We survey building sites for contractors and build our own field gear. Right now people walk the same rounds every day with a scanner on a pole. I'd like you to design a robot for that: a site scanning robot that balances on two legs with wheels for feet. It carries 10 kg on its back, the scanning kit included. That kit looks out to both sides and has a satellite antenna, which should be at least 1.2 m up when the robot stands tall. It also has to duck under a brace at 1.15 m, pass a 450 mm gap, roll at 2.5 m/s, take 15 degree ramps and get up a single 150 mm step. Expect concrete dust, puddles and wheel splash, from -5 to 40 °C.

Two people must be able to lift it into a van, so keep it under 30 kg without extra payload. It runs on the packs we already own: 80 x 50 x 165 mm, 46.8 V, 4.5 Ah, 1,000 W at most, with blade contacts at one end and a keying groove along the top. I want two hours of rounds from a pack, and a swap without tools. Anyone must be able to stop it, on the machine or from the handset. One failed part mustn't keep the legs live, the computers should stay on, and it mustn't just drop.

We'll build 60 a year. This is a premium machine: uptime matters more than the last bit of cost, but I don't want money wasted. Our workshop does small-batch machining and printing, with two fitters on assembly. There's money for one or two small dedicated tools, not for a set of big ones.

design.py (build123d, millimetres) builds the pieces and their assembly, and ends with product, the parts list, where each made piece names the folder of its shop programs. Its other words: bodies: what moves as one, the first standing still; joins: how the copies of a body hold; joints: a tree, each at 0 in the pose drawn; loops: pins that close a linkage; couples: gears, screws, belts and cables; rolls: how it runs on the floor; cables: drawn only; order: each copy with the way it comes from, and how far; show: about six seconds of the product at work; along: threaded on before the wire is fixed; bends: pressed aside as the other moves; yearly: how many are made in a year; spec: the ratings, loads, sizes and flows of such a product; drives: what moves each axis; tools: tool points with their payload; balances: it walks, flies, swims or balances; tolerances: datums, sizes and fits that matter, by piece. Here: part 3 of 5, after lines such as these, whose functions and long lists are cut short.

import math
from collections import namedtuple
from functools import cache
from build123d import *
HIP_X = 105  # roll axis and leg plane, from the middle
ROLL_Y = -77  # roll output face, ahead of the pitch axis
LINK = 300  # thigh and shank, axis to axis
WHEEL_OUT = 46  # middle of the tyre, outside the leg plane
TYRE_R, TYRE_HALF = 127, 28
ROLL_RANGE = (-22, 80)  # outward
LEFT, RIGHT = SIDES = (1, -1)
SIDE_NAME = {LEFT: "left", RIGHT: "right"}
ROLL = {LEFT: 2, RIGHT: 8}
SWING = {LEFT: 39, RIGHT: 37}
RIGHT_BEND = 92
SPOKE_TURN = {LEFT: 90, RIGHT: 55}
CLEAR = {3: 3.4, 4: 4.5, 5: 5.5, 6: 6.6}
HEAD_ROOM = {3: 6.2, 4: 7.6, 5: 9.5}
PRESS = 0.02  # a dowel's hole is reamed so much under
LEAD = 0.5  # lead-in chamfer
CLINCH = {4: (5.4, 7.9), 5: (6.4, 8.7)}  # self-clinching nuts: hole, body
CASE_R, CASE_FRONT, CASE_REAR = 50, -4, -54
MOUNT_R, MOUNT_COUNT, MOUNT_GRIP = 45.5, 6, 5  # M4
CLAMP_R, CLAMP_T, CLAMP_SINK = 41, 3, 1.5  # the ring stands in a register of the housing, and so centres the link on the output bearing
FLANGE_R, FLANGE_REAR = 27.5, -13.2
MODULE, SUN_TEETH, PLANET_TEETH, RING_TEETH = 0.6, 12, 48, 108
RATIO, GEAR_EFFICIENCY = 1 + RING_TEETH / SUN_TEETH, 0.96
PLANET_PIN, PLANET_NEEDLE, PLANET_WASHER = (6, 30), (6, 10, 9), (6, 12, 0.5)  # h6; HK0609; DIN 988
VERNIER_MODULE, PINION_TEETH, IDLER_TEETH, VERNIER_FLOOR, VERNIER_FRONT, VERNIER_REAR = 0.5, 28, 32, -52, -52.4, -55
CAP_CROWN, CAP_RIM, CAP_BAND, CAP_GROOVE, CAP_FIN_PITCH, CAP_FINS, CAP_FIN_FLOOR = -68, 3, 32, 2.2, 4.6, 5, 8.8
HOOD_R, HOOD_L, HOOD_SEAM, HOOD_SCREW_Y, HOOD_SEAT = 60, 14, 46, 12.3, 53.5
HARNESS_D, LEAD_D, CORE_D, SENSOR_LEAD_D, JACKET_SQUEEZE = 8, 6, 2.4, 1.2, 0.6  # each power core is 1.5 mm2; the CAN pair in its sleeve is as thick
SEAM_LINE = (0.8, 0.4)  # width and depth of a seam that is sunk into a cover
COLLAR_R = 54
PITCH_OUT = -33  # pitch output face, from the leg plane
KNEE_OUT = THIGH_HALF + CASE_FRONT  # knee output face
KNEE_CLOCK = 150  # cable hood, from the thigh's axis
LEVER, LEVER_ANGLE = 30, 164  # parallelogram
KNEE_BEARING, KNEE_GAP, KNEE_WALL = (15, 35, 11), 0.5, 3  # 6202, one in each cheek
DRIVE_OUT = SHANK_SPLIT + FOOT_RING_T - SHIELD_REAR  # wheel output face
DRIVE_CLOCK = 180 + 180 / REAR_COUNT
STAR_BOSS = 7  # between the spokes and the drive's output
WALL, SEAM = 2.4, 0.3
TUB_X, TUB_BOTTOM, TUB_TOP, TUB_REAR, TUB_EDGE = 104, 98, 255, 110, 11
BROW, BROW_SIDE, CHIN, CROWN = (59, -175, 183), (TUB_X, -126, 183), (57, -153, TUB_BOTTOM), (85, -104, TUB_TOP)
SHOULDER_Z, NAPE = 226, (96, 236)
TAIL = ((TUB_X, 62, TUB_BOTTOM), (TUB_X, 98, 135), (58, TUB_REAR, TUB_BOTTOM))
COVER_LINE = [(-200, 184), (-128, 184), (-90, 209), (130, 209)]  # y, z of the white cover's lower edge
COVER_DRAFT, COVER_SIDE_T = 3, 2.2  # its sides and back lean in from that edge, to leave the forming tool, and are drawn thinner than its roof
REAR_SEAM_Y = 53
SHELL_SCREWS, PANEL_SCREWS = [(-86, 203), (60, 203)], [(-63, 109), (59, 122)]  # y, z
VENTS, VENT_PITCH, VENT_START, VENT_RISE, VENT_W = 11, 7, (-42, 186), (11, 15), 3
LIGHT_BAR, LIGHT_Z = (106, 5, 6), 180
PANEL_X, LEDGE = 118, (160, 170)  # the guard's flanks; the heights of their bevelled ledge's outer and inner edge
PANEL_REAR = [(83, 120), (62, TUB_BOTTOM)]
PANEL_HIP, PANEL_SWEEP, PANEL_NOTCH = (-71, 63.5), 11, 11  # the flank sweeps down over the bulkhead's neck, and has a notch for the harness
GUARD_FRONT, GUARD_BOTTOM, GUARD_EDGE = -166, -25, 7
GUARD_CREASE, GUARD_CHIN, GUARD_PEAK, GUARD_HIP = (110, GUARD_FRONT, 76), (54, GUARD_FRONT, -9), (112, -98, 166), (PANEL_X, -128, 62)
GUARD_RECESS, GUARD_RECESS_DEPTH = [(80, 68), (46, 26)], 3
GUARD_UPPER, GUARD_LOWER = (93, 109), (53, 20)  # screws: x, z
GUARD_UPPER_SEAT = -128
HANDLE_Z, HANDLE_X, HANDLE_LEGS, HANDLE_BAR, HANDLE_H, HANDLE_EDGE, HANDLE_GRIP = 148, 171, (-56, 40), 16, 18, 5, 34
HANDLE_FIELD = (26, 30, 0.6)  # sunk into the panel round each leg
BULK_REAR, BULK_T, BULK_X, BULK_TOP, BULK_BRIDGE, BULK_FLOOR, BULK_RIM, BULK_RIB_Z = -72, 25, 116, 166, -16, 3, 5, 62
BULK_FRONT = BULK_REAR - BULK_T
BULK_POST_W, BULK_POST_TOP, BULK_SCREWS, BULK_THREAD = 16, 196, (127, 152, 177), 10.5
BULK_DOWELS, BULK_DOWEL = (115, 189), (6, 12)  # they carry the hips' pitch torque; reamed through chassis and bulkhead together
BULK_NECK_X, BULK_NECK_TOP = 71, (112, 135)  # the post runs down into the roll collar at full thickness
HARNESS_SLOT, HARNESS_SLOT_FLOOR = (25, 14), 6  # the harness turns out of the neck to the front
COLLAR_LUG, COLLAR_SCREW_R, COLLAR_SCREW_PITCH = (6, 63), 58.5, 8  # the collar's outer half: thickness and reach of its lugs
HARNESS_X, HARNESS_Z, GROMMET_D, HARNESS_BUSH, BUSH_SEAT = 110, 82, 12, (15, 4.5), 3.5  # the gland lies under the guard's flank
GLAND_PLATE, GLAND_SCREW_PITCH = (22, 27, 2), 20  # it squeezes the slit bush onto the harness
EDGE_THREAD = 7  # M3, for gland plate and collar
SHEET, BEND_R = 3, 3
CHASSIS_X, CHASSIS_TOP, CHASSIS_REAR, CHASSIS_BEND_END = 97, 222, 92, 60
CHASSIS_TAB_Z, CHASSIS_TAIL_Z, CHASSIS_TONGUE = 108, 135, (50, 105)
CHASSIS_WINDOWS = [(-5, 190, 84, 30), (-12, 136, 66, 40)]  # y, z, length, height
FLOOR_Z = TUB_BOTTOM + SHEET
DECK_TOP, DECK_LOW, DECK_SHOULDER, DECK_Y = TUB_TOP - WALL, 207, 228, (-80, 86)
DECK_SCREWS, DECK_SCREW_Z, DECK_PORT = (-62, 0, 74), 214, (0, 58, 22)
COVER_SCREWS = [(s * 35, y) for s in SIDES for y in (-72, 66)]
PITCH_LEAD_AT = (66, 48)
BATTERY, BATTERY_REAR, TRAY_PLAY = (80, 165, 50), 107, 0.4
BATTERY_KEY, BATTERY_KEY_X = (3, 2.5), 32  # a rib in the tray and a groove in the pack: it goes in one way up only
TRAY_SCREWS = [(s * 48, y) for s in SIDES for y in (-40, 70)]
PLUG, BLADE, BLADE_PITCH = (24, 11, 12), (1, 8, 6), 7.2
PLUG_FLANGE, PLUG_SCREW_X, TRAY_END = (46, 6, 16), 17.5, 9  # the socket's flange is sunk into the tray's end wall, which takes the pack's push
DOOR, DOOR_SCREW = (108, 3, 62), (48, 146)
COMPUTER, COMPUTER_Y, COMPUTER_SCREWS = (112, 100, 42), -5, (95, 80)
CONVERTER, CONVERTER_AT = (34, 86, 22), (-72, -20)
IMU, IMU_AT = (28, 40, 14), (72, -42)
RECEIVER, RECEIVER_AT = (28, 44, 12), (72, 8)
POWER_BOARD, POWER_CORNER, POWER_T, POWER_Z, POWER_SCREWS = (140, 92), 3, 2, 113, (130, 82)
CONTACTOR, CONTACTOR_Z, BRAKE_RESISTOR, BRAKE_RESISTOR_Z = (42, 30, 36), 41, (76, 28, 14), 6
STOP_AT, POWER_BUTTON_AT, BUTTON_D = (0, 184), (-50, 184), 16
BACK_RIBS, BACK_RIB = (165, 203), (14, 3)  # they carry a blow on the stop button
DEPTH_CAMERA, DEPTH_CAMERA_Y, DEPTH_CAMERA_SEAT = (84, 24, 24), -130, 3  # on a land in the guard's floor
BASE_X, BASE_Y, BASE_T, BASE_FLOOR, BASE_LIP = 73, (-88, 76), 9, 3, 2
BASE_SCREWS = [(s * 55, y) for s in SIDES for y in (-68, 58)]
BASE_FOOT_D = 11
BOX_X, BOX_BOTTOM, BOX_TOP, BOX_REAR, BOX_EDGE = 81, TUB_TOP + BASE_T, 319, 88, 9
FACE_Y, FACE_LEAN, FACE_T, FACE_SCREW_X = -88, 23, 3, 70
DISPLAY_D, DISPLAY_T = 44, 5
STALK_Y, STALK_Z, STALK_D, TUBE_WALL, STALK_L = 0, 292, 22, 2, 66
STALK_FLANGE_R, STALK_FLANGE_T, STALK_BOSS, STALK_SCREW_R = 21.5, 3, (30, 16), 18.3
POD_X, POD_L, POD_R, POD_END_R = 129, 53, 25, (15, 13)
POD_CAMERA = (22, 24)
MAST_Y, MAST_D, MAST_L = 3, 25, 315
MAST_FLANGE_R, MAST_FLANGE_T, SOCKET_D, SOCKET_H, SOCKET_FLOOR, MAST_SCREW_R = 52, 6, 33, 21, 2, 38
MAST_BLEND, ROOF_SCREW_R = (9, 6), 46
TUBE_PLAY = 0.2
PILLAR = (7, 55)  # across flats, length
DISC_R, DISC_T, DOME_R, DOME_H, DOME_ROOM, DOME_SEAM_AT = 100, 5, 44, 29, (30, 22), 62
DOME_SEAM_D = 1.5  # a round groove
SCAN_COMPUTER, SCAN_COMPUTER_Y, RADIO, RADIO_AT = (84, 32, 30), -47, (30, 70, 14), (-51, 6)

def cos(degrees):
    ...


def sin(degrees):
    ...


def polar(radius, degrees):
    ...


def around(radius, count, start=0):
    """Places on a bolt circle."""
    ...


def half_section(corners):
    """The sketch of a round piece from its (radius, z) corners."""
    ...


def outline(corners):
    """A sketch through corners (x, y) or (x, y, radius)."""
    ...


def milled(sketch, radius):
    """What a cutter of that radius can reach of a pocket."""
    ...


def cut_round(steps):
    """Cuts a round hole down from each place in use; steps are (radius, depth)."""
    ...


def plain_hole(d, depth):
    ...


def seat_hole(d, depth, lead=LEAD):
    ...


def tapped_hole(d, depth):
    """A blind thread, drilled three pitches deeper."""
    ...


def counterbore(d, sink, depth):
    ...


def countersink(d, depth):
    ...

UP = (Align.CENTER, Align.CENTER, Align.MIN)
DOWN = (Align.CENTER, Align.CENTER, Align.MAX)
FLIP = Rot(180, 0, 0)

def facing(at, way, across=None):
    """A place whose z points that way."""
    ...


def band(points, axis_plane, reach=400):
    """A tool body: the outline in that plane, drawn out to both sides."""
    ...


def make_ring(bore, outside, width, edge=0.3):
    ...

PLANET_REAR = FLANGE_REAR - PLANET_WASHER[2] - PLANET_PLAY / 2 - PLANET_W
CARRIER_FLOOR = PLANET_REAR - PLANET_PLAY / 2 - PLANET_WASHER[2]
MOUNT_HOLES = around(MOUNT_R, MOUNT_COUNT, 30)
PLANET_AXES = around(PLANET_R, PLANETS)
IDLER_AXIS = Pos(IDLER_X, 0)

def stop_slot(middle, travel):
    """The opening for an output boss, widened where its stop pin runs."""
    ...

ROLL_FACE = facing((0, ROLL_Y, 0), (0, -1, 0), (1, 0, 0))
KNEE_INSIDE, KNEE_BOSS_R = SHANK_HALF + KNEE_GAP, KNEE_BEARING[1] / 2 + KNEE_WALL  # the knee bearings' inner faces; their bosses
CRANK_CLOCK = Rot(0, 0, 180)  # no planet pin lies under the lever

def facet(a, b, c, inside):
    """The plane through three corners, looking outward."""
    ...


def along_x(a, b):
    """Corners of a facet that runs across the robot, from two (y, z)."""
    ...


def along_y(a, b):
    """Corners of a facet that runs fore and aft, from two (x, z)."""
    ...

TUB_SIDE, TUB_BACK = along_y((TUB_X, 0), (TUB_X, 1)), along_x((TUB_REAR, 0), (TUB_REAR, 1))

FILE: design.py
TUB_FACETS = (
    TUB_SIDE, along_y((0, TUB_TOP), (1, TUB_TOP)), along_y((0, TUB_BOTTOM - 20), (1, TUB_BOTTOM - 20)),
    along_x(BROW[1:], CHIN[1:]), along_x(BROW[1:], CROWN[1:]), (BROW, BROW_SIDE, CHIN), (BROW, BROW_SIDE, CROWN),
    along_y((TUB_X, SHOULDER_Z), CROWN[::2]), TUB_BACK, along_x((TUB_REAR, NAPE[1]), (NAPE[0], TUB_TOP)), TAIL,
)  # fmt: skip
COVER_EDGE_Z = COVER_LINE[-1][1]
COVER_FACETS = (
    along_y((TUB_X, COVER_EDGE_Z), (TUB_X - sin(COVER_DRAFT), COVER_EDGE_Z + 1)), along_x((TUB_REAR, COVER_EDGE_Z), (TUB_REAR - sin(COVER_DRAFT), COVER_EDGE_Z + 1)),
    *[corners for corners in TUB_FACETS if corners not in (TUB_SIDE, TUB_BACK)],
)  # fmt: skip

GUARD_FACETS = (
    along_y((PANEL_X, 0), (PANEL_X, 1)), along_y((PANEL_X, LEDGE[0]), (TUB_X, LEDGE[1])), along_y((0, GUARD_BOTTOM), (1, GUARD_BOTTOM)),
    along_x((GUARD_FRONT, 0), (GUARD_FRONT, 1)), along_x(GUARD_CREASE[1:], GUARD_PEAK[1:]), along_x(PANEL_REAR[0], (PANEL_REAR[0][0], LEDGE[0])), along_x(*PANEL_REAR),
    along_x(GUARD_CHIN[1:], (GUARD_FRONT + 20, GUARD_BOTTOM)), (GUARD_CREASE, GUARD_CHIN, GUARD_HIP),
    (GUARD_CREASE, GUARD_PEAK, (PANEL_X, GUARD_FRONT + 14, GUARD_CREASE[2])),
)  # fmt: skip


FACE_ORDER = Axis((0, 0, 0), (1, 2.3, 3.7))     # askew to every facet


@cache
def faceted(facets, inside, edge, inset):
    """A block cut to its facets on both sides, with rounded edges, and smaller all round by inset."""
    with BuildPart(mode=Mode.PRIVATE) as block:
        Box(600, 600, 600)
        for corners in {tuple((s * x, y, z) for x, y, z in corners): None for corners in facets for s in SIDES}:
            split(bisect_by=facet(*corners, inside).offset(-edge), keep=Keep.BOTTOM)
        offset(amount=edge - inset, kind=Kind.ARC)
    return Part() + Solid(Shell(block.faces().sort_by(FACE_ORDER)))     # the offset leaves its faces in no fixed order


def tub(inset=0):
    return faceted(TUB_FACETS, (0, 0, 180), TUB_EDGE, inset)


def cover_body(inset=0):
    return faceted(COVER_FACETS, (0, 0, 180), TUB_EDGE, inset)


def cover_room():
    return at_z(COVER_SIDE_T - WALL) * cover_body(COVER_SIDE_T)


def guard_body(inset=0):
    return faceted(GUARD_FACETS, (0, -120, 70), GUARD_EDGE, inset)


@cache
def tub_wall():
    with BuildPart(mode=Mode.PRIVATE) as wall:
        add(tub())
        add(tub(WALL), mode=Mode.SUBTRACT)
        split(bisect_by=Plane.XY.offset(TUB_BOTTOM))
        extrude(section(tub(WALL), Plane.XY.offset(TUB_BOTTOM + 1), mode=Mode.PRIVATE), amount=1, dir=(0, 0, -1), mode=Mode.SUBTRACT)  # a land on the lower edge
    return wall.part


def above_cover_line(drop=0):
    return band([*[(y, z - drop) for y, z in COVER_LINE], (COVER_LINE[-1][0], 2 * TUB_TOP), (COVER_LINE[0][0], 2 * TUB_TOP)], Plane.YZ)


def on_side(x, spots):
    """Places that look outward, on both sides of the torso."""
    return [facing((s * x, y, z), (s, 0, 0), (0, 1, 0)) for s in SIDES for y, z in spots]


def on_rear(spots, y=TUB_REAR):
    return [facing((x, y, z), (0, 1, 0), (1, 0, 0)) for x, z in spots]


def on_front(y, spot):
    return [facing((s * spot[0], y, spot[1]), (0, -1, 0), (1, 0, 0)) for s in SIDES]


def shell_screw_bosses(k):
    """Spacers that seat the shell on the chassis, with their holes."""
    with Locations(*on_side(CHASSIS_X, [SHELL_SCREWS[k], PANEL_SCREWS[k]])):
        Cylinder(4.8, TUB_X - CHASSIS_X - 1, align=UP)
    with Locations(*on_side(TUB_X, [SHELL_SCREWS[k]])):
        counterbore(3, 1.8, TUB_X - CHASSIS_X)
    with Locations(*on_side(TUB_X, [PANEL_SCREWS[k]])):
        plain_hole(CLEAR[3], TUB_X - CHASSIS_X)


def handle_ports(x):
    with Locations(*on_side(x, [(y, HANDLE_Z) for y in HANDLE_LEGS])):
        add(Solid.extrude(outline([(s * (HANDLE_BAR / 2 + SEAM), t * (HANDLE_H / 2 + SEAM), HANDLE_EDGE) for s, t in ((1, 1), (-1, 1), (-1, -1), (1, -1))]), (0, 0, CHASSIS_X - x)), mode=Mode.SUBTRACT)


@cache
def make_upper_cover():
    with BuildPart() as cover:
        add(cover_body())
        add(cover_room(), mode=Mode.SUBTRACT)
        add(above_cover_line(), mode=Mode.INTERSECT)
        with Locations(*[(x, y, TUB_TOP) for x, y in BASE_SCREWS]):
            plain_hole(BASE_FOOT_D + 1, WALL)
        with Locations((*DECK_PORT[:2], TUB_TOP)):
            plain_hole(DECK_PORT[2], WALL)
        with Locations(*[(x, y, TUB_TOP) for x, y in COVER_SCREWS]):
            plain_hole(CLEAR[3], WALL)
    return cover.part


LIGHT_AT = Pos(0, BROW[1] + 1, LIGHT_Z)


@cache
def make_front_shell():
    with BuildPart() as shell:
        add(tub_wall())
        with BuildPart():  # bosses for the guard's upper screws
            with Locations(*on_front(GUARD_UPPER_SEAT + 4, GUARD_UPPER)):
                Cylinder(4.5, 12, align=DOWN)
        with Locations(LIGHT_AT * Pos(0, 2, -1)):  # trough of the light bar
            Box(LIGHT_BAR[0] + 2, LIGHT_BAR[1] + 1, LIGHT_BAR[2] + 4, align=(Align.CENTER, Align.MIN, Align.CENTER))
        add(above_cover_line(SEAM), mode=Mode.SUBTRACT)
        split(bisect_by=Plane.XZ.offset(SEAM - REAR_SEAM_Y))
        with Locations(LIGHT_AT * Pos(0, LIGHT_BAR[1], 1)):
            Box(LIGHT_BAR[0] + 0.4, 3 * LIGHT_BAR[1], LIGHT_BAR[2] + 2, align=(Align.CENTER, Align.MAX, Align.CENTER), mode=Mode.SUBTRACT)
        with Locations(facing((0, BROW[1] + 12, LIGHT_Z), (0, 1, 0))):
            plain_hole(4, 8)
        shell_screw_bosses(0)
        handle_ports(TUB_X)
        with BuildSketch(Plane.YZ):
            with Locations(*[(VENT_START[0] + k * VENT_PITCH + VENT_RISE[0] / 2, VENT_START[1] + VENT_RISE[1] / 2) for k in range(VENTS)]):
                SlotOverall(math.hypot(*VENT_RISE), VENT_W, rotation=math.degrees(math.atan2(*VENT_RISE[::-1])))
        extrude(amount=TUB_X, both=True, mode=Mode.SUBTRACT)
        with Locations(*on_front(GUARD_UPPER_SEAT + 4, GUARD_UPPER)):
            Cylinder(5, 10, align=UP, mode=Mode.SUBTRACT)
            plain_hole(4, 12)  # insert M3
    return shell.part


BATTERY_Z = FLOOR_Z + WALL + BATTERY[2] / 2
DOOR_SCREWS = [(s * DOOR_SCREW[0], DOOR_SCREW[1]) for s in SIDES]


@cache
def make_rear_shell():
    """Its back is."""
    with BuildPart() as shell:
        add(tub_wall())
        add(above_cover_line(SEAM), mode=Mode.SUBTRACT)
        split(bisect_by=Plane.XZ.offset(-REAR_SEAM_Y), keep=Keep.BOTTOM)
        shell_screw_bosses(1)
        with BuildPart():
            with Locations(*[(0, TUB_REAR, z) for z in BACK_RIBS]):
                Box(2 * TUB_X, WALL + BACK_RIB[0], BACK_RIB[1], align=(Align.CENTER, Align.MAX, Align.CENTER))
            add(tub(1), mode=Mode.INTERSECT)
        with Locations(*on_rear(DOOR_SCREWS)):
            Cylinder(4.5, 6, align=DOWN)
            plain_hole(4, 6)  # insert M3
        with Locations((0, TUB_REAR, BATTERY_Z)):
            Box(BATTERY[0] + 2, 4 * WALL, BATTERY[2] + 2, mode=Mode.SUBTRACT)
        with Locations(*on_rear([STOP_AT, POWER_BUTTON_AT])):
            plain_hole(BUTTON_D + 0.3, WALL)
    return shell.part


@cache
def make_battery_door():
    with BuildPart() as door:
        with BuildSketch():
            RectangleRounded(DOOR[0], DOOR[2], 6)
        extrude(amount=DOOR[1])
        chamfer(door.faces().sort_by(Axis.Z)[-1].edges(), 1)
        Box(BATTERY[0], BATTERY[2], TUB_REAR - BATTERY_REAR, align=DOWN)
        with Locations(*[(x, BATTERY_Z - z, DOOR[1]) for x, z in DOOR_SCREWS]):
            plain_hole(CLEAR[3], DOOR[1])
    return door.part


@cache
def make_thumb_screw():
    with BuildPart() as screw:
        revolve(half_section([(0, -8), (1.5, -8, 0.3), (1.5, 0), (3, 0), (3, 5), (6, 5, 0.3), (6, 7.5, 0.3), (0, 7.5)]), Axis.Z)
    return screw.part


GUARD_GRIP, PANEL_GRIP = 5, 5
DEPTH_CAMERA_AT = Pos(0, DEPTH_CAMERA_Y, GUARD_BOTTOM + DEPTH_CAMERA_SEAT)
DEPTH_CAMERA_SCREWS = [(s * (DEPTH_CAMERA[0] / 2 - 5), 0) for s in SIDES]


def guard_recess(inset):
    """The sunk panel in the guard's face; it runs out at the top."""
    (wide, top), (narrow, low) = GUARD_RECESS
    deep = GUARD_RECESS_DEPTH
    with BuildPart(mode=Mode.PRIVATE) as recess:
        for y, grow in ((GUARD_FRONT - 1 + inset, deep + inset), (GUARD_FRONT + deep + inset, inset - 1)):
            with BuildSketch(Plane.XZ.offset(-y)):
                add(outline([(wide + grow, top), (-wide - grow, top), (-narrow - grow / 2, low - grow), (narrow + grow / 2, low - grow)]))
        loft()
        split(bisect_by=facet(*along_x((GUARD_FRONT + inset, top), (GUARD_FRONT + deep + inset, low)), (0, 0, 0)))
    return recess.part


@cache
def make_front_guard():
    """Shield and both flanks in one piece; it slides on from the front."""
    (hip_y, hip_z), gap = PANEL_HIP, 2 * (TUB_X + SEAM)
    with BuildPart() as guard:
        with BuildPart(mode=Mode.PRIVATE) as room:
            add(guard_body(WALL))
            add(guard_recess(WALL - 0.3), mode=Mode.SUBTRACT)
            with Locations(*on_front(BULK_FRONT, GUARD_LOWER)):
                Cylinder(4.8, 80, align=UP, mode=Mode.SUBTRACT)
            with Locations(*on_front(GUARD_UPPER_SEAT + 4, GUARD_UPPER)):
                Cylinder(4.8, 40, align=UP, mode=Mode.SUBTRACT)
            with Locations(*on_side(TUB_X, PANEL_SCREWS)):
                Cylinder(5, PANEL_X - TUB_X, align=UP, mode=Mode.SUBTRACT)
            with Locations((0, hip_y + PANEL_SWEEP, TUB_BOTTOM + WALL)):  # the flanks' lower rim
                Box(2 * PANEL_X, LINK, LINK, align=(Align.CENTER, Align.MIN, Align.MAX), mode=Mode.SUBTRACT)
        add(guard_body())
        add(room.part, mode=Mode.SUBTRACT)
        add(guard_recess(0), mode=Mode.SUBTRACT)
        split(bisect_by=Plane.XY.offset(LEDGE[1] - 1), keep=Keep.BOTTOM)  # a land on the ledge's inner edge
        with Locations((0, BULK_FRONT, 0)):
            Box(gap, LINK, 2 * LINK, align=(Align.CENTER, Align.MIN, Align.CENTER), mode=Mode.SUBTRACT)
        under = [(BULK_FRONT, -CASE_R), (BULK_FRONT, hip_z), (hip_y, hip_z, 4), (hip_y, TUB_BOTTOM, PANEL_SWEEP), (TUB_REAR, TUB_BOTTOM), (TUB_REAR, -CASE_R)]
        add(band(under, Plane.YZ), mode=Mode.SUBTRACT)
        with BuildSketch(Plane.YZ), Locations((BULK_REAR, HARNESS_Z)):
            SlotCenterToCenter(BULK_T, PANEL_NOTCH)
        extrude(amount=PANEL_X, both=True, mode=Mode.SUBTRACT)
        handle_ports(PANEL_X)
        with BuildSketch(*[Plane(p) for p in on_side(PANEL_X, [(y, HANDLE_Z - 1) for y in HANDLE_LEGS])]):
            RectangleRounded(*HANDLE_FIELD[:2], 2)
        extrude(amount=-HANDLE_FIELD[2], mode=Mode.SUBTRACT)
        with BuildPart(mode=Mode.SUBTRACT):  # the notch where the torso rises out of it
            add(tub(-SEAM))
            split(bisect_by=Plane.XY.offset(TUB_BOTTOM - SEAM))
            with Locations(*on_front(GUARD_UPPER_SEAT + 4, GUARD_UPPER)):
                Cylinder(4.8, 40, align=UP, mode=Mode.SUBTRACT)
        with Locations(*on_side(TUB_X, PANEL_SCREWS)):  # feet that bear on the shells
            Cylinder(5, PANEL_GRIP, align=UP)
        with Locations(*on_side(PANEL_X, PANEL_SCREWS)):
            counterbore(3, PANEL_X - TUB_X - PANEL_GRIP, PANEL_X - TUB_X)
        with Locations(*on_front(BULK_FRONT, (HIP_X, 0))):  # room for the roll actuators
            Cylinder(CASE_R + 0.8, BULK_FRONT - ROLL_Y - CAP_CROWN + 1, align=UP, mode=Mode.SUBTRACT)
            Box(2 * CASE_R + 12, -GUARD_BOTTOM - WALL - 1.1, BULK_FRONT - ROLL_Y - CAP_CROWN + 1, align=(Align.CENTER, Align.MAX, Align.MIN), mode=Mode.SUBTRACT)
            Box(CAP_BAND + 2, 2 * HOOD_R + 2, BULK_FRONT - ROLL_Y - CAP_CROWN + 1, align=UP, mode=Mode.SUBTRACT)
        with Locations(*on_front(GUARD_FRONT, GUARD_LOWER)):
            counterbore(3, BULK_FRONT - GUARD_FRONT - GUARD_GRIP, BULK_FRONT - GUARD_FRONT)
        with Locations(*on_front(GUARD_FRONT, GUARD_UPPER)):
            counterbore(3, GUARD_UPPER_SEAT + 4 - GUARD_FRONT - GUARD_GRIP, GUARD_UPPER_SEAT + 4 - GUARD_FRONT)
        with Locations(DEPTH_CAMERA_AT):
            Box(*DEPTH_CAMERA[:2], DEPTH_CAMERA_SEAT - WALL, align=DOWN)
            with Locations(*DEPTH_CAMERA_SCREWS):
                plain_hole(CLEAR[3], DEPTH_CAMERA_SEAT)
        with BuildSketch(Plane(DEPTH_CAMERA_AT)):
            SlotOverall(DEPTH_CAMERA[0] - 20, DEPTH_CAMERA[1] - 8)
        extrude(amount=-DEPTH_CAMERA_SEAT, mode=Mode.SUBTRACT)
    return guard.part


HANDLE_SPAN, HANDLE_REACH = HANDLE_LEGS[1] - HANDLE_LEGS[0], HANDLE_X - CHASSIS_X


@cache
def make_handle():
    """x = 0 lies on the chassis."""
    out, inner = HANDLE_SPAN / 2 + HANDLE_BAR / 2, HANDLE_SPAN / 2 - HANDLE_BAR / 2
    edge = [(0, inner), (HANDLE_REACH - HANDLE_BAR, inner, 7), (HANDLE_REACH - HANDLE_BAR, -inner, 7), (0, -inner), (0, -out), (HANDLE_REACH, -out, 14), (HANDLE_REACH, out, 14), (0, out)]
    with BuildPart() as handle:
        extrude(outline(edge), amount=HANDLE_H / 2, both=True)
        fillet([e for e in handle.edges().filter_by(Plane.XY) if e.center().X > 1], HANDLE_EDGE)
        with Locations(*[facing((HANDLE_REACH, s * HANDLE_SPAN / 2, 0), (1, 0, 0)) for s in SIDES]):
            counterbore(5, HANDLE_REACH - HANDLE_GRIP, HANDLE_REACH)
    return handle.part


# ---------------------------------------------------------------- frame
BULK_AT = Location(Plane.XZ.offset(-BULK_REAR))  # the bulkhead's x is the robot's, its y is up, its z forward
BULK_SEAT = BULK_REAR - ROLL_Y - CASE_FRONT
INNER_X = CHASSIS_X - SHEET
POWER_HOLES = [(s * POWER_SCREWS[0] / 2, t * POWER_SCREWS[1] / 2) for s in SIDES for t in SIDES]
BULK_BOSSES = [*[(x, POWER_Z + y) for x, y in POWER_HOLES], *[(s * GUARD_LOWER[0], GUARD_LOWER[1]) for s in SIDES]]
BAY_UNITS = [(CONTACTOR, CONTACTOR_Z), (BRAKE_RESISTOR, BRAKE_RESISTOR_Z)]
BAY_SCREWS = [(s * (size[0] / 2 - 6), z) for size, z in BAY_UNITS for s in SIDES]
BULK_EDGE_HOLES, BULK_DOWEL_HOLES = ([facing((s * INNER_X, z, BULK_T / 2), (s, 0, 0)) for s in SIDES for z in heights] for heights in (BULK_SCREWS, BULK_DOWELS))
HARNESS_HOLES = [facing((s * HARNESS_X, HARNESS_Z, BULK_T / 2), (s, 0, 0), (0, 0, -1)) for s in SIDES]
GLAND_HOLES = [Pos(0, s * GLAND_SCREW_PITCH / 2) for s in SIDES]


COLLAR_T = BULK_T - BULK_SEAT
COLLAR_AT = [Pos(s * HIP_X, 0, BULK_SEAT) * Rot(0, 0, 90 - s * 90) for s in SIDES]
COLLAR_HOLES = [facing((BULK_X - HIP_X, s * COLLAR_SCREW_R, (COLLAR_T + t * COLLAR_SCREW_PITCH) / 2), (1, 0, 0)) for s in SIDES for t in SIDES]
HARNESS_REACH = BULK_RIM + 4


@cache
def make_roll_collar():
    """The outer half of the collar that guards a roll actuator's barrel."""
    with BuildPart() as collar:
        with BuildSketch() as plan:
            Circle(COLLAR_R)
            with Locations((BULK_X - HIP_X, 0)):
                Rectangle(COLLAR_LUG[0], 2 * COLLAR_LUG[1], align=(Align.MIN, Align.CENTER))
                Rectangle(LINK, LINK, align=(Align.MAX, Align.CENTER), mode=Mode.SUBTRACT)
            fillet([v for v in plan.vertices() if v.X > BULK_X - HIP_X + 1 and CASE_R - 5 < abs(v.Y) < COLLAR_R], 4.5)
            Circle(CASE_R + 0.3, mode=Mode.SUBTRACT)
        extrude(amount=COLLAR_T)
        with Locations(*COLLAR_HOLES), Locations((0, 0, COLLAR_LUG[0])):
            plain_hole(CLEAR[3], COLLAR_LUG[0])
    return collar.part


@cache
def make_hip_bulkhead():
    edge = [(HIP_X, BULK_BRIDGE), (HIP_X - 2, -COLLAR_LUG[1], 2), (BULK_X, -COLLAR_LUG[1]), (BULK_X, COLLAR_LUG[1]), (HARNESS_X, COLLAR_LUG[1], 5.5)]
    edge += [(HARNESS_X, TUB_BOTTOM - SEAM, 2), (INNER_X, TUB_BOTTOM - SEAM, 6.5)]
    edge += [(INNER_X, BULK_POST_TOP, 2), (INNER_X - BULK_POST_W, BULK_POST_TOP, 4), (INNER_X - BULK_POST_W, BULK_TOP, 10)]
    with BuildPart() as bulkhead:
        with BuildSketch() as plan:
            add(outline([*edge, *[(-c[0], *c[1:]) for c in edge[::-1]]]))
            with Locations((HIP_X, 0), (-HIP_X, 0)):
                Circle(COLLAR_R)
            fillet([v for v in plan.vertices() if abs(math.hypot(abs(v.X) - HIP_X, v.Y) - COLLAR_R) < 0.01 and abs(v.Y) > 1], 5.5)
        extrude(amount=BULK_T)
        with BuildSketch(mode=Mode.PRIVATE) as bays:
            side = [(BULK_NECK_X, BULK_BRIDGE + BULK_RIM), (BULK_NECK_X, BULK_NECK_TOP[0]), (INNER_X - BULK_POST_W, BULK_NECK_TOP[1]), (INNER_X - BULK_POST_W, BULK_TOP - BULK_RIM)]
            add(outline([*side, *[(-x, y) for x, y in side[::-1]]]))
            with Locations((HIP_X, 0), (-HIP_X, 0)):
                Circle(COLLAR_R + 1, mode=Mode.SUBTRACT)
            with Locations((0, BULK_RIB_Z)):
                Rectangle(2 * BULK_X, BULK_RIM, mode=Mode.SUBTRACT)
            with Locations(*BULK_BOSSES):
                Circle(5, mode=Mode.SUBTRACT)
        for bay in bays.sketch.faces():
            extrude(Pos(0, 0, BULK_FLOOR) * milled(bay, 5.5), amount=BULK_T, dir=(0, 0, 1), mode=Mode.SUBTRACT)
        with Locations(*[(x, y, BULK_FLOOR) for x, y in BAY_SCREWS]):
            plain_hole(CLEAR[3], BULK_FLOOR)
        for s in SIDES:
            middle = 90 + s * (90 + sum(ROLL_RANGE) / 2)
            extrude(Pos(s * HIP_X, 0) * stop_slot(middle, ROLL_RANGE[1] - ROLL_RANGE[0]), amount=BULK_T, mode=Mode.SUBTRACT)
            with Locations((s * HIP_X, 0, BULK_T)):
                plain_hole(2 * CASE_R + 0.6, COLLAR_T)
            with BuildSketch(Plane.XY.offset(HARNESS_SLOT_FLOOR)), Locations((s * (HARNESS_X - BULK_RIM - HARNESS_SLOT[0] / 2), HARNESS_Z)):
                SlotOverall(*HARNESS_SLOT)
            extrude(amount=BULK_T, mode=Mode.SUBTRACT)
            with Locations((s * HIP_X, 0, BULK_SEAT)):
                seat_hole(2 * CLAMP_R, CLAMP_T + 0.2)
            with Locations(Pos(s * HIP_X, 0) * Rot(0, 0, 90) * FLIP), Locations(*MOUNT_HOLES):
                counterbore(4, BULK_SEAT - MOUNT_GRIP, BULK_SEAT)
        with Locations(*COLLAR_AT):
            with Locations((BULK_X - HIP_X, 0)):
                Box(COLLAR_R, 2 * COLLAR_LUG[1], COLLAR_T, align=(Align.MIN, Align.CENTER, Align.MIN), mode=Mode.SUBTRACT)
            with Locations(*COLLAR_HOLES):
                tapped_hole(3, EDGE_THREAD)
        with Locations(*[(x, y, BULK_T) for x, y in BULK_BOSSES]):
            tapped_hole(3, 8)
        with Locations(*BULK_EDGE_HOLES):
            tapped_hole(5, BULK_THREAD)
        with Locations(*BULK_DOWEL_HOLES):
            plain_hole(BULK_DOWEL[0] - PRESS, INNER_X - BULK_NECK_X + 1)
        with Locations(*HARNESS_HOLES):
            seat, way = HARNESS_BUSH[0] / 2, GROMMET_D / 2
            cut_round([(seat, 0), (seat, BUSH_SEAT), (way, BUSH_SEAT + 0.6 * (seat - way)), (way, HARNESS_REACH)])
            with Locations(*GLAND_HOLES):
                tapped_hole(3, EDGE_THREAD)
    return bulkhead.part


@cache
def make_gland_plate():
    """Its slot lets it on over the finished harness."""
    with BuildPart() as plate:
        with BuildSketch():
            RectangleRounded(*GLAND_PLATE[:2], 2)
            with Locations((-GLAND_PLATE[0] / 2, 0)):
                SlotCenterToCenter(GLAND_PLATE[0], HARNESS_D + 1, mode=Mode.SUBTRACT)
            with Locations(*GLAND_HOLES):
                Circle(CLEAR[3] / 2, mode=Mode.SUBTRACT)
        extrude(amount=GLAND_PLATE[2])
    return plate.part


def folded(corners, first, last):
    """Sheet of the frame's thickness inside a line of (x, z) corners, from y = first to last."""
    points = [Vector(c) for c in corners]
    normals = [Vector(a.Y - b.Y, b.X - a.X).normalized() for a, b in zip(points, points[1:])]
    mitres = [(m + n) / (1 + m.dot(n)) for m, n in zip([normals[0], *normals], [*normals, normals[-1]])]
    radii = [0, *[1] * (len(points) - 2), 0]
    outside = [(p.X, p.Y, k * (BEND_R + SHEET)) for p, k in zip(points, radii)]
    inside = [(p.X + m.X * SHEET, p.Y + m.Y * SHEET, k * BEND_R) for p, m, k in zip(points, mitres, radii)]
    return Solid.extrude(Plane.XZ.offset(-last) * outline([*outside, *inside[::-1]]), (0, first - last, 0))


def unit_screws(size, at):
    """Two screws on the long axis of a bought unit."""
    return [(at[0], at[1] + s * (size[1] / 2 - 6)) for s in SIDES]


FLOOR_UNITS = [(CONVERTER, CONVERTER_AT), (IMU, IMU_AT), (RECEIVER, RECEIVER_AT)]
FLOOR_SCREWS = [*TRAY_SCREWS, *[spot for unit in FLOOR_UNITS for spot in unit_screws(*unit)]]
FLOOR_HOLES = [*[(spot, CLEAR[3]) for spot in FLOOR_SCREWS], *[((s * PITCH_LEAD_AT[0], PITCH_LEAD_AT[1]), GROMMET_D) for s in SIDES]]
FLOOR_TAIL = [(INNER_X - BEND_R - 4, CHASSIS_BEND_END), CHASSIS_TONGUE]
SIDE_OUTLINE = [
    (BULK_REAR + SEAM, TUB_BOTTOM), (BULK_REAR + SEAM, CHASSIS_TAB_Z), (BULK_FRONT, CHASSIS_TAB_Z), (BULK_FRONT, CHASSIS_TOP),
    (CHASSIS_REAR, CHASSIS_TOP), (CHASSIS_REAR, CHASSIS_TAIL_Z), (CHASSIS_BEND_END, CHASSIS_TAB_Z), (CHASSIS_BEND_END, TUB_BOTTOM),
]  # fmt: skip
BULK_SCREW_SPOTS = [(BULK_REAR - BULK_T / 2, z) for z in BULK_SCREWS]
BULK_DOWEL_SPOTS = [(BULK_REAR - BULK_T / 2, z) for z in BULK_DOWELS]
DECK_SCREW_SPOTS = [(y, DECK_SCREW_Z) for y in DECK_SCREWS]
HANDLE_SPOTS = [(y, HANDLE_Z) for y in HANDLE_LEGS]
SIDE_HOLES = [*[(spot, CLEAR[5]) for spot in BULK_SCREW_SPOTS], *[(spot, CLEAR[4]) for spot in DECK_SCREW_SPOTS], *[(spot, CLINCH[5][0]) for spot in HANDLE_SPOTS]]
SIDE_THREADS = [*SHELL_SCREWS, *PANEL_SCREWS]  # M3
WINDOW_R = 6


@cache
def make_chassis():
    with BuildPart() as chassis:
        add(folded([(-CHASSIS_X, CHASSIS_TOP), (-CHASSIS_X, TUB_BOTTOM), (CHASSIS_X, TUB_BOTTOM), (CHASSIS_X, CHASSIS_TOP)], BULK_FRONT, CHASSIS_REAR))
        add(band(SIDE_OUTLINE, Plane.YZ), mode=Mode.INTERSECT)
        extrude(Pos(0, 0, TUB_BOTTOM) * outline([*FLOOR_TAIL, *[(-x, y) for x, y in FLOOR_TAIL[::-1]]]), amount=SHEET)
        with BuildSketch(Plane.YZ):
            for y, z, length, height in CHASSIS_WINDOWS:
                with Locations((y, z)):
                    RectangleRounded(length, height, WINDOW_R)
            for spot, d in [*SIDE_HOLES, *[(spot, 3) for spot in SIDE_THREADS], *[(spot, BULK_DOWEL[0] - PRESS) for spot in BULK_DOWEL_SPOTS]]:
                with Locations(spot):
                    Circle(d / 2)
        extrude(amount=CHASSIS_X, both=True, mode=Mode.SUBTRACT)
        with BuildSketch(Plane.XY.offset(TUB_BOTTOM)):
            for spot, d in FLOOR_HOLES:
                with Locations(spot):
                    Circle(d / 2)
        extrude(amount=SHEET, mode=Mode.SUBTRACT)
    return chassis.part


DECK_HALF = INNER_X - (DECK_TOP - DECK_SHOULDER)
COMPUTER_HOLES = [(s * COMPUTER_SCREWS[0] / 2, t * COMPUTER_SCREWS[1] / 2) for s in SIDES for t in SIDES]


@cache
def make_payload_deck():
    right = [(INNER_X, DECK_LOW), (INNER_X, DECK_SHOULDER), (DECK_HALF, DECK_TOP)]
    with BuildPart() as deck:
        add(folded([*right, *[(-x, z) for x, z in right[::-1]]], *DECK_Y))
        with Locations(*on_side(INNER_X, DECK_SCREW_SPOTS)):
            plain_hole(CLINCH[4][0], SHEET)
        with Locations((0, 0, DECK_TOP)):
            with Locations(*BASE_SCREWS):
                plain_hole(CLINCH[5][0], SHEET)
            with Locations(DECK_PORT[:2]):
                plain_hole(DECK_PORT[2], SHEET)
            with Locations(*COVER_SCREWS):
                plain_hole(3, SHEET)  # M3
            with Locations((0, COMPUTER_Y)), Locations(*COMPUTER_HOLES):
                countersink(3, SHEET)
    return deck.part


TRAY_FRONT = BATTERY_REAR - BATTERY[1]
SOCKET_HOLES = on_front(TRAY_FRONT - TRAY_END, (PLUG_SCREW_X, BATTERY_Z))


@cache
def make_battery_tray():
    width, height, length = BATTERY[0] + 2 * TRAY_PLAY, BATTERY[2] + TRAY_PLAY, BATTERY[1] - 6
    with BuildPart() as tray:
        with Locations((0, TRAY_FRONT - TRAY_END, FLOOR_Z)):
            Box(width + 2 * WALL, length + TRAY_END, height + 2 * WALL, align=(Align.CENTER, Align.MIN, Align.MIN))
        with Locations(*[(x, y, FLOOR_Z) for x, y in TRAY_SCREWS]):
            Box(12, 10, 8, align=UP)
        with Locations((0, TRAY_FRONT, FLOOR_Z + WALL)):
            Box(width, length, height, align=(Align.CENTER, Align.MIN, Align.MIN), mode=Mode.SUBTRACT)
        with Locations((BATTERY_KEY_X, TRAY_FRONT, FLOOR_Z + WALL + height)):
            Box(BATTERY_KEY[0], length, BATTERY_KEY[1] + TRAY_PLAY, align=(Align.CENTER, Align.MIN, Align.MAX))
        with Locations((0, TRAY_FRONT, BATTERY_Z)):
            for across, deep, high in (PLUG, PLUG_FLANGE):
                Box(across + 2 * SEAM, 2 * deep, high + 2 * SEAM, mode=Mode.SUBTRACT)
        with Locations(*SOCKET_HOLES):
            plain_hole(CLEAR[3], TRAY_END)
        with Locations(*[Pos(x, y, FLOOR_Z) * FLIP for x, y in TRAY_SCREWS]):
            plain_hole(4, 8)  # insert M3
        with BuildSketch(Plane.XY.offset(BATTERY_Z)), Locations((0, TRAY_FRONT + length / 2)), GridLocations(0, 48, 1, 3):
            RectangleRounded(56, 34, 8)
        extrude(amount=height, mode=Mode.SUBTRACT)
    return tray.part


# ---------------------------------------------------------------- bought units
@cache
def make_unit(size, holes=(), fins=0):
    """A boxed unit that stands on z = 0, with M3 holes in that face and cooling fins on top."""
    with BuildPart() as unit:
        Box(*size, align=UP)
        chamfer(unit.edges().filter_by(Axis.Z), 1.5)
        if holes:
            with Locations(*[Pos(x, y) * FLIP for x, y in holes]):
                plain_hole(3, 7)
        if fins:
            with Locations((0, 0, size[2])), GridLocations(size[0] / (fins + 1), 0, fins, 1):
                Box(size[0] / (fins + 1) * 0.6, size[1], size[2] / 3, align=DOWN, mode=Mode.SUBTRACT)
    return unit.part


def unit_holes(size):
    return tuple(unit_screws(size, (0, 0)))


def cross_holes(size):
    return tuple((s * (size[0] / 2 - 6), 0) for s in SIDES)


@cache
def make_battery():
    with BuildPart() as pack:
        Box(*BATTERY)
        fillet(pack.edges().filter_by(Axis.Y), 4)
        with Locations((0, BATTERY[1] / 2, 0)):  # finger grip, with a lip to pull on
            Box(50, 24, 20, mode=Mode.SUBTRACT)
            with Locations((0, -7.5, 4)):
                Box(50, 9, 28, mode=Mode.SUBTRACT)
        with Locations(*[(s * BLADE_PITCH / 2, -BATTERY[1] / 2, 0) for s in SIDES]):  # its contacts, behind flared mouths
            Box(BLADE[0], 2 * BLADE[1] + 2, BLADE[2] + 2, mode=Mode.SUBTRACT)
            Box(2 * BLADE[0], 2 * BLADE[0], BLADE[2] + 2, rotation=(0, 0, 45), mode=Mode.SUBTRACT)
        with Locations((BATTERY_KEY_X, 0, BATTERY[2] / 2)):
            Box(BATTERY_KEY[0] + 4 * TRAY_PLAY, BATTERY[1], BATTERY_KEY[1] + 2 * TRAY_PLAY, align=DOWN, mode=Mode.SUBTRACT)
    return pack.part


@cache
def make_battery_socket():
    with BuildPart() as socket:
        add(make_box(PLUG))
        add(Pos(0, PLUG[1] - PLUG_FLANGE[1]) * make_box(PLUG_FLANGE))
        with Locations(*on_front(0, (PLUG_SCREW_X, 0))):
            plain_hole(3, PLUG[1])  # M3
        with Locations(*[(s * BLADE_PITCH / 2, PLUG[1], 0) for s in SIDES]):
            add(make_box(BLADE))
        chamfer(socket.edges().filter_by(Axis.Z).group_by(Axis.Y)[-1], 0.3)
    return socket.part


@cache
def make_box(size):
    with BuildPart() as box:
        Box(*size, align=(Align.CENTER, Align.MIN, Align.CENTER))
    return box.part


@cache
def make_power_board():
    with BuildPart() as board:
        with BuildSketch():
            RectangleRounded(*POWER_BOARD, POWER_CORNER)
            with Locations(*POWER_HOLES):
                Circle(1.6, mode=Mode.SUBTRACT)
        extrude(amount=POWER_T)
    return board.part


@cache
def make_button(head_r, head_h):
    """A panel button for a 16 mm hole; z = 0 is the panel's face."""
    neck = [(BUTTON_D / 2, 0), (10, 0), (10, 2), (head_r - 3, 2), (head_r - 3, head_h / 2), (head_r, head_h / 2), (head_r, head_h, head_h / 5)]
    with BuildPart() as button:
        revolve(half_section([(0, -28), (7, -28), (7, -10), (BUTTON_D / 2, -10), *neck, (0, head_h)]), Axis.Z)
    return button.part


@cache
def make_button_nut():
    with BuildPart() as nut:
        with BuildSketch():
            RegularPolygon(9.5, 6, major_radius=False)
            Circle(BUTTON_D / 2, mode=Mode.SUBTRACT)
        extrude(amount=-3)
    return nut.part


@cache
def make_floor_grommet():
    """A split strain-relief bush: it snaps shut on the jacket as it snaps into the floor."""
    r, bore = GROMMET_D / 2, (LEAD_D - JACKET_SQUEEZE) / 2
    with BuildPart() as grommet:
        revolve(half_section([(bore, 4), (r + 2, 4, 1), (r + 2, 0), (r, 0), (r, -SHEET), (r + 0.6, -SHEET), (r, -SHEET - 1.5), (bore, -SHEET - 1.5)]), Axis.Z)
    return grommet.part


def make_harness_grommet():
    return make_ring(HARNESS_D - JACKET_SQUEEZE, *HARNESS_BUSH)


# ---------------------------------------------------------------- top module
BOX_MID = (BOX_BOTTOM + BOX_TOP) / 2
FACE = facing((0, FACE_Y, BOX_MID), (0, -cos(FACE_LEAN), sin(FACE_LEAN)), (1, 0, 0))
MAST_HOLES = around(MAST_SCREW_R, 4, 45)
ROOF_HOLES = around(ROOF_SCREW_R, 4)
STALK_HOLES = around(STALK_SCREW_R, 4, 45)
STALK_ROOTS = on_side(BOX_X, [(STALK_Y, STALK_Z)])
PILLAR_FOOT = BOX_TOP - PILLAR[1]
BASE_UNDER, BASE_FLOOR_Z = TUB_TOP + SEAM, TUB_TOP + BASE_FLOOR  # the base stands on its feet, clear of cover and housing
MODULE_SCREWS = [*[(x, SCAN_COMPUTER_Y) for x, _ in cross_holes(SCAN_COMPUTER)], *unit_screws(RADIO, RADIO_AT)]
FACE_SCREWS = [(s * FACE_SCREW_X, 0) for s in SIDES]
FACE_BOSS, FACE_LUG = 6, 3


def base_outline(inset):
    x, (front, rear) = BASE_X - inset, BASE_Y
    return outline([(x, front + inset, 10 - inset), (x, rear - inset, 10 - inset), (-x, rear - inset, 10 - inset), (-x, front + inset, 10 - inset)])

@cache
def make_module_base():
    with BuildPart() as base:
        extrude(Pos(0, 0, BASE_UNDER) * base_outline(0), amount=BASE_T - 2 * SEAM)
        extrude(Pos(0, 0, BASE_FLOOR_Z) * base_outline(2), amount=BOX_BOTTOM + BASE_LIP - BASE_FLOOR_Z)
        extrude(Pos(0, 0, BASE_FLOOR_Z) * base_outline(4), amount=BASE_T + BASE_LIP, mode=Mode.SUBTRACT)
        with Locations((0, MAST_Y, PILLAR_FOOT)), Locations(*MAST_HOLES):
            Cylinder(5, PILLAR_FOOT - BASE_UNDER, align=DOWN)
            plain_hole(4, PILLAR_FOOT - TUB_TOP)  # M4
        with Locations(*[(x, y, BASE_FLOOR_Z) for x, y in BASE_SCREWS]):
            Cylinder(BASE_FOOT_D / 2, BASE_FLOOR + WALL, align=DOWN)
            plain_hole(CLEAR[5], BASE_FLOOR + WALL)
        with Locations(*[Pos(x, y, BASE_UNDER) * FLIP for x, y in MODULE_SCREWS]):
            countersink(3, BASE_FLOOR)
        with Locations(*[(x, y, BASE_FLOOR_Z) for x, y in COVER_SCREWS]):
            plain_hole(HEAD_ROOM[3] + 1, BASE_FLOOR)
        with Locations((*DECK_PORT[:2], BASE_FLOOR_Z)):
            plain_hole(DECK_PORT[2], BASE_FLOOR)
    return base.part


def box_body(inset):
    with BuildPart(mode=Mode.PRIVATE) as body:
        with BuildSketch(Plane.XZ.offset(inset - BOX_REAR)), Locations((0, BOX_MID)):
            RectangleRounded(2 * (BOX_X - inset), BOX_TOP - BOX_BOTTOM - 2 * inset, BOX_EDGE - inset)
        extrude(amount=BOX_REAR - FACE_Y + 30)
        fillet(body.faces().sort_by(Axis.Y)[-1].edges(), 5 - inset)
    return body.part


@cache
def make_module_housing():
    with BuildPart() as housing:
        add(box_body(0))
        add(box_body(WALL), mode=Mode.SUBTRACT)
        split(bisect_by=Plane(FACE).offset(-FACE_T), keep=Keep.BOTTOM)
        extrude(Pos(0, 0, BOX_BOTTOM) * base_outline(2 - SEAM), amount=WALL, mode=Mode.SUBTRACT)
        with Locations(FACE * Pos(0, 0, -FACE_T - FACE_BOSS)), Locations(*FACE_SCREWS):  # lugs for the front panel
            Box(2 * (BOX_X - 1 - FACE_SCREW_X), 12, FACE_LUG, align=DOWN)
            plain_hole(CLEAR[3], FACE_LUG)
        with Locations(*STALK_ROOTS):
            with Locations((0, 0, -2)):  # a pad spreads a knock on the pod
                Cylinder(STALK_FLANGE_R + 1, 4, align=DOWN)
            with Locations(*STALK_HOLES):
                plain_hole(4, 6)  # insert M3
            plain_hole(STALK_D - 2 * TUBE_WALL, 6)
        with Locations((0, MAST_Y, BOX_TOP)):
            plain_hole(MAST_D, WALL)
            with Locations(*ROOF_HOLES):  # the housing hangs from the mast's flange
                Cylinder(4.5, 6, align=DOWN)
                plain_hole(4, 6)  # insert M3
            with Locations(*MAST_HOLES):
                plain_hole(PILLAR[0] + 2, WALL)
        with BuildSketch(Plane.XZ.offset(-BOX_REAR)), Locations((0, BOX_MID)), GridLocations(7, 0, 13, 1):  # vents
            SlotOverall(24, VENT_W, rotation=90)
        extrude(amount=WALL, mode=Mode.SUBTRACT)
    return housing.part


@cache
def make_front_panel():
    """z = 0 is its face."""
    with BuildPart() as panel:
        add(FACE.inverse() * box_body(0))
        split(bisect_by=Plane.XY, keep=Keep.BOTTOM)
        split(bisect_by=Plane.XY.offset(-FACE_T))
        with Locations((0, 0, -FACE_T)):
            Cylinder(DISPLAY_D / 2 + 1.5, DISPLAY_T - FACE_T + 1.6, align=DOWN)
            with Locations(*FACE_SCREWS):
                Cylinder(4.5, FACE_BOSS, align=DOWN)
                plain_hole(4, FACE_BOSS)  # insert M3
        cut_round([(DISPLAY_D / 2 + 0.1, 0), (DISPLAY_D / 2 + 0.1, DISPLAY_T), (DISPLAY_D / 2 - 3, DISPLAY_T), (DISPLAY_D / 2 - 3, 2 * DISPLAY_T)])
    return panel.part


STALK_FLANGE = [
    (STALK_D / 2 - TUBE_WALL, 0), (STALK_FLANGE_R, 0), (STALK_FLANGE_R, STALK_FLANGE_T, LEAD), (STALK_BOSS[0] / 2, STALK_FLANGE_T),
    (STALK_BOSS[0] / 2, STALK_BOSS[1], 1.5), ((STALK_D + TUBE_PLAY) / 2, STALK_BOSS[1], LEAD), ((STALK_D + TUBE_PLAY) / 2, SOCKET_FLOOR), (STALK_D / 2 - TUBE_WALL, SOCKET_FLOOR),
]  # fmt: skip
MAST_FLANGE = [
    (MAST_D / 2 - TUBE_WALL, 0), (MAST_FLANGE_R, 0, LEAD), (MAST_FLANGE_R, MAST_FLANGE_T, 1),
    (SOCKET_D / 2 + MAST_BLEND[0], MAST_FLANGE_T), (SOCKET_D / 2, MAST_FLANGE_T + MAST_BLEND[1]),
    (SOCKET_D / 2, SOCKET_H, 1), ((MAST_D + TUBE_PLAY) / 2, SOCKET_H, LEAD), ((MAST_D + TUBE_PLAY) / 2, SOCKET_FLOOR), (MAST_D / 2 - TUBE_WALL, SOCKET_FLOOR),
]  # fmt: skip
STALK_SET = [facing((STALK_D / 2, 0, 9.5), (1, 0, 0))]
MAST_SET = [facing((*polar(MAST_D / 2, a), SOCKET_H - 6), (*polar(1, a), 0)) for a in (90, 0)]


@cache
def make_stalk_flange():
    with BuildPart() as flange:
        revolve(half_section(STALK_FLANGE), Axis.Z)
        with Locations((0, 0, STALK_FLANGE_T)), Locations(*STALK_HOLES):
            plain_hole(CLEAR[3], STALK_FLANGE_T)
        with Locations(*STALK_SET):
            Cylinder(2, 10, mode=Mode.SUBTRACT)  # M4
    return flange.part


@cache
def make_mast_flange():
    with BuildPart() as flange:
        revolve(half_section(MAST_FLANGE), Axis.Z)
        with Locations((0, 0, MAST_FLANGE_T)), Locations(*MAST_HOLES):
            plain_hole(CLEAR[4], MAST_FLANGE_T)
        with Locations((0, 0, MAST_FLANGE_T)), Locations(*ROOF_HOLES):
            plain_hole(CLEAR[3], MAST_FLANGE_T)
        with Locations(*MAST_SET):
            Cylinder(2, 10, mode=Mode.SUBTRACT)  # M4
    return flange.part


def tube(d, length):
    with BuildPart() as piece:
        with BuildSketch():
            Circle(d / 2)
            Circle(d / 2 - TUBE_WALL, mode=Mode.SUBTRACT)
        extrude(amount=length)
    return piece.part


@cache
def make_mast():
    return tube(MAST_D, MAST_L)


@cache
def make_stalk():
    return tube(STALK_D, STALK_L)


POD_GRIP = BOX_X + SOCKET_FLOOR + STALK_L - POD_X


def pod_section():
    lens, stalk, throat = POD_CAMERA[0] / 2 + 0.1, STALK_D / 2 + 0.1, STALK_D / 2 - TUBE_WALL
    bore = [(lens, POD_L), (lens, POD_L - POD_CAMERA[1]), (throat, POD_L - POD_CAMERA[1]), (throat, POD_GRIP), (stalk, POD_GRIP), (stalk, 0)]
    with BuildSketch(mode=Mode.PRIVATE) as half:
        with BuildLine():
            ThreePointArc((POD_END_R[0], 0), (POD_R, POD_L / 2 - 1), (POD_END_R[1], POD_L))
            Polyline((POD_END_R[1], POD_L), *bore, (POD_END_R[0], 0))
        make_face()
    return half.face()


@cache
def make_pod():
    with BuildPart() as pod:
        revolve(Plane.XZ * pod_section(), Axis.Z)
    return pod.part


@cache
def make_pod_camera():
    r, length = POD_CAMERA[0] / 2, POD_CAMERA[1]
    with BuildPart() as camera:
        with BuildSketch(Plane.XZ):
            with BuildLine():
                Polyline((0, 3), (0, -length), (r, -length), (r, 0), (r - 2, 0))
                RadiusArc((r - 2, 0), (0, 3), -15)
            make_face()
        revolve(axis=Axis.Z)
    return camera.part


@cache
def make_pillar():
    """Spacer M4, male and female; z = 0 is its shoulder."""
    with BuildPart() as pillar:
        with BuildSketch():
            RegularPolygon(PILLAR[0] / 2, 6, major_radius=False)
        extrude(amount=PILLAR[1])
        Cylinder(2, 8, align=DOWN)
        with Locations((0, 0, PILLAR[1])):
            plain_hole(4, 9)
    return pillar.part


DOME_CORNERS = [(DOME_R + 4, DISC_T + 3, 8), (DOME_R - 6, DOME_H - 3, 9), (8, DOME_H, 9)]


def head_section():
    room = [(0, DOME_ROOM[1]), (DOME_ROOM[0] - 3, DOME_ROOM[1]), (DOME_ROOM[0], DOME_ROOM[1] - 3), (DOME_ROOM[0], 0)]
    return outline([*room, (DISC_R, 0, 1), (DISC_R, DISC_T - 1.5, 2), *DOME_CORNERS, (0, DOME_H)])


def dome_seam():
    """The axis of the seam over the dome; it runs out on the disc."""
    lift = DOME_SEAM_D / 2 - SEAM_LINE[1]
    half = [(DOME_R + 14, DISC_T + 4.5), *[(r + 0.7 * lift, z + lift) for r, z, _ in DOME_CORNERS]]
    with BuildLine(Plane.XZ, mode=Mode.PRIVATE) as seam:
        FilletPolyline(*half, *[(-r, z) for r, z in half[::-1]], radius=DOME_CORNERS[1][2])
    return Rot(0, 0, DOME_SEAM_AT) * seam.wire()


@cache
def make_head():
    seam = dome_seam()
    with BuildPart() as head:
        revolve(Plane.XZ * head_section(), Axis.Z)
        with BuildSketch(Plane(seam @ 0, z_dir=seam % 0)):
            Circle(DOME_SEAM_D / 2)
        sweep(path=seam, mode=Mode.SUBTRACT)
        with Locations(FLIP), Locations(*MAST_HOLES):
            plain_hole(5, 7.5)  # insert M4
        with Locations(FLIP), Locations(*ROOF_HOLES):
            plain_hole(4, 5)  # insert M3
    return head.part


@cache
def make_disc(size):
    with BuildPart() as disc:
        revolve(half_section([(0, 0), (size[0] / 2, 0, 0.2), (size[0] / 2, size[1], 0.2), (0, size[1])]), Axis.Z)
    return disc.part


def hip_height(s, bend):
    leg = LINK * (cos(SWING[s]) + cos(SWING[s] - bend)) + TYRE_R - TYRE_HALF
    return leg * cos(ROLL[s]) - WHEEL_OUT * sin(ROLL[s]) + TYRE_HALF


HIP_Z = hip_height(RIGHT, RIGHT_BEND)
LEFT_DROP = (HIP_Z - TYRE_HALF + WHEEL_OUT * sin(ROLL[LEFT])) / cos(ROLL[LEFT]) - TYRE_R + TYRE_HALF
BEND = {RIGHT: RIGHT_BEND, LEFT: SWING[LEFT] + math.degrees(math.acos(LEFT_DROP / LINK - cos(SWING[LEFT])))}
TURNED = {LEFT: Location(), RIGHT: FLIP}  # what both legs share is turned over in the right one

TORSO = Pos(0, 0, HIP_Z)
HIP = {s: TORSO * Pos(s * HIP_X, 0) * Rot(0, -s * ROLL[s], 0) for s in SIDES}
BRACKET = {s: HIP[s] * Rot(0, 90 - s * 90, 0) for s in SIDES}
THIGH = {s: HIP[s] * facing((0, 0, 0), (1, 0, 0), (0, sin(SWING[s]), -cos(SWING[s]))) for s in SIDES}
SHANK = {s: THIGH[s] * Pos(LINK, 0) * Rot(0, 0, -BEND[s]) for s in SIDES}
FOOT = {s: SHANK[s] * TURNED[s] for s in SIDES}
CRANK = {s: THIGH[s] * Rot(0, 0, LEVER_ANGLE - BEND[s]) * TURNED[s] * Pos(0, 0, KNEE_OUT) * FLIP for s in SIDES}
ROD = {s: THIGH[s] * Pos(*polar(LEVER, LEVER_ANGLE - BEND[s])) for s in SIDES}
WHEEL = {s: FOOT[s] * Pos(LINK, 0, DRIVE_OUT + STAR_BOSS) * Rot(0, 0, SPOKE_TURN[s]) for s in SIDES}

Drive = namedtuple("Drive", "name case output on moves")
DRIVES = [
    *[Drive(f"{n} roll", TORSO * facing((s * HIP_X, ROLL_Y, 0), (0, 1, 0), (0, 0, 1)), BRACKET[s] * ROLL_FACE * FLIP, "torso", f"{n} hip") for s, n in SIDE_NAME.items()],
    *[Drive(f"{n} pitch", BRACKET[s] * facing((PITCH_OUT, 0, 0), (1, 0, 0), (0, 1, 0)), THIGH[s] * TURNED[s] * Pos(0, 0, PITCH_OUT), f"{n} hip", f"{n} thigh") for s, n in SIDE_NAME.items()],
    *[Drive(f"{n} knee", THIGH[s] * Rot(0, 0, KNEE_CLOCK) * TURNED[s] * Pos(0, 0, KNEE_OUT) * FLIP, CRANK[s] * CRANK_CLOCK, f"{n} thigh", f"{n} crank") for s, n in SIDE_NAME.items()],
    *[Drive(f"{n} wheel", FOOT[s] * Pos(LINK, 0, DRIVE_OUT) * Rot(0, 0, DRIVE_CLOCK), WHEEL[s] * Pos(0, 0, -STAR_BOSS), f"{n} shank", f"{n} wheel") for s, n in SIDE_NAME.items()],
]
ROLL_DRIVES, PITCH_DRIVES, KNEE_DRIVES, WHEEL_DRIVES = (DRIVES[k : k + 2] for k in range(0, len(DRIVES), 2))
LEG_DRIVES = DRIVES[: -len(WHEEL_DRIVES)]


def carrier_angle(drive):
    x = (drive.case.inverse() * drive.output).x_axis.direction
    return math.degrees(math.atan2(x.Y, x.X))


def rotor_angle(drive):
    return RATIO * carrier_angle(drive) + 180 / SUN_TEETH


def rotor_at(drive):
    return drive.case * Rot(0, 0, rotor_angle(drive))


def planets_at(drive):
    spin = Rot(0, 0, -RING_TEETH / PLANET_TEETH * carrier_angle(drive))
    return [drive.output * axis * spin * Pos(0, 0, PLANET_REAR) for axis in PLANET_AXES]


def idler_at(drive):
    return drive.case * IDLER_AXIS * Rot(0, 0, (180 - PINION_TEETH * rotor_angle(drive)) / IDLER_TEETH)


def at_z(z):
    return Pos(0, 0, z)


def from_behind(z):
    """Height z, looking down: the place of a screw that is driven upward."""
    return Pos(0, 0, z) * FLIP


def in_leg(link, s, spot, z):
    """A place on a link, z outward from the leg's plane, looking outward."""
    return link[s] * Pos(*spot) * TURNED[s] * at_z(z)


MAST_FOOT = TORSO * Pos(0, MAST_Y, BOX_TOP)
MAST_TOP = MAST_FOOT * at_z(2 * SOCKET_FLOOR + MAST_L)
STALKS = [TORSO * root for root in STALK_ROOTS]
POWER_AT = TORSO * BULK_AT * Pos(0, POWER_Z, BULK_T)
DOOR_AT = TORSO * on_rear([(0, BATTERY_Z)])[0]
BUTTONS = [TORSO * place for place in on_rear([STOP_AT, POWER_BUTTON_AT])]
GUARD_SEATS = [TORSO * place for y, spot in ((BULK_FRONT, GUARD_LOWER), (GUARD_UPPER_SEAT + 4, GUARD_UPPER)) for place in on_front(y, spot)]
GLANDS = [TORSO * BULK_AT * hole for hole in HARNESS_HOLES]
MAST_ENDS = (MAST_FOOT, MAST_TOP * FLIP)
THRUST_FACES = (FLANGE_REAR - PLANET_WASHER[2], CARRIER_FLOOR)
KNEE_SEATS = [(s, z) for s in SIDES for z in (KNEE_INSIDE, -KNEE_INSIDE - KNEE_BEARING[2])]
COLLARS = [TORSO * BULK_AT * place for place in COLLAR_AT]
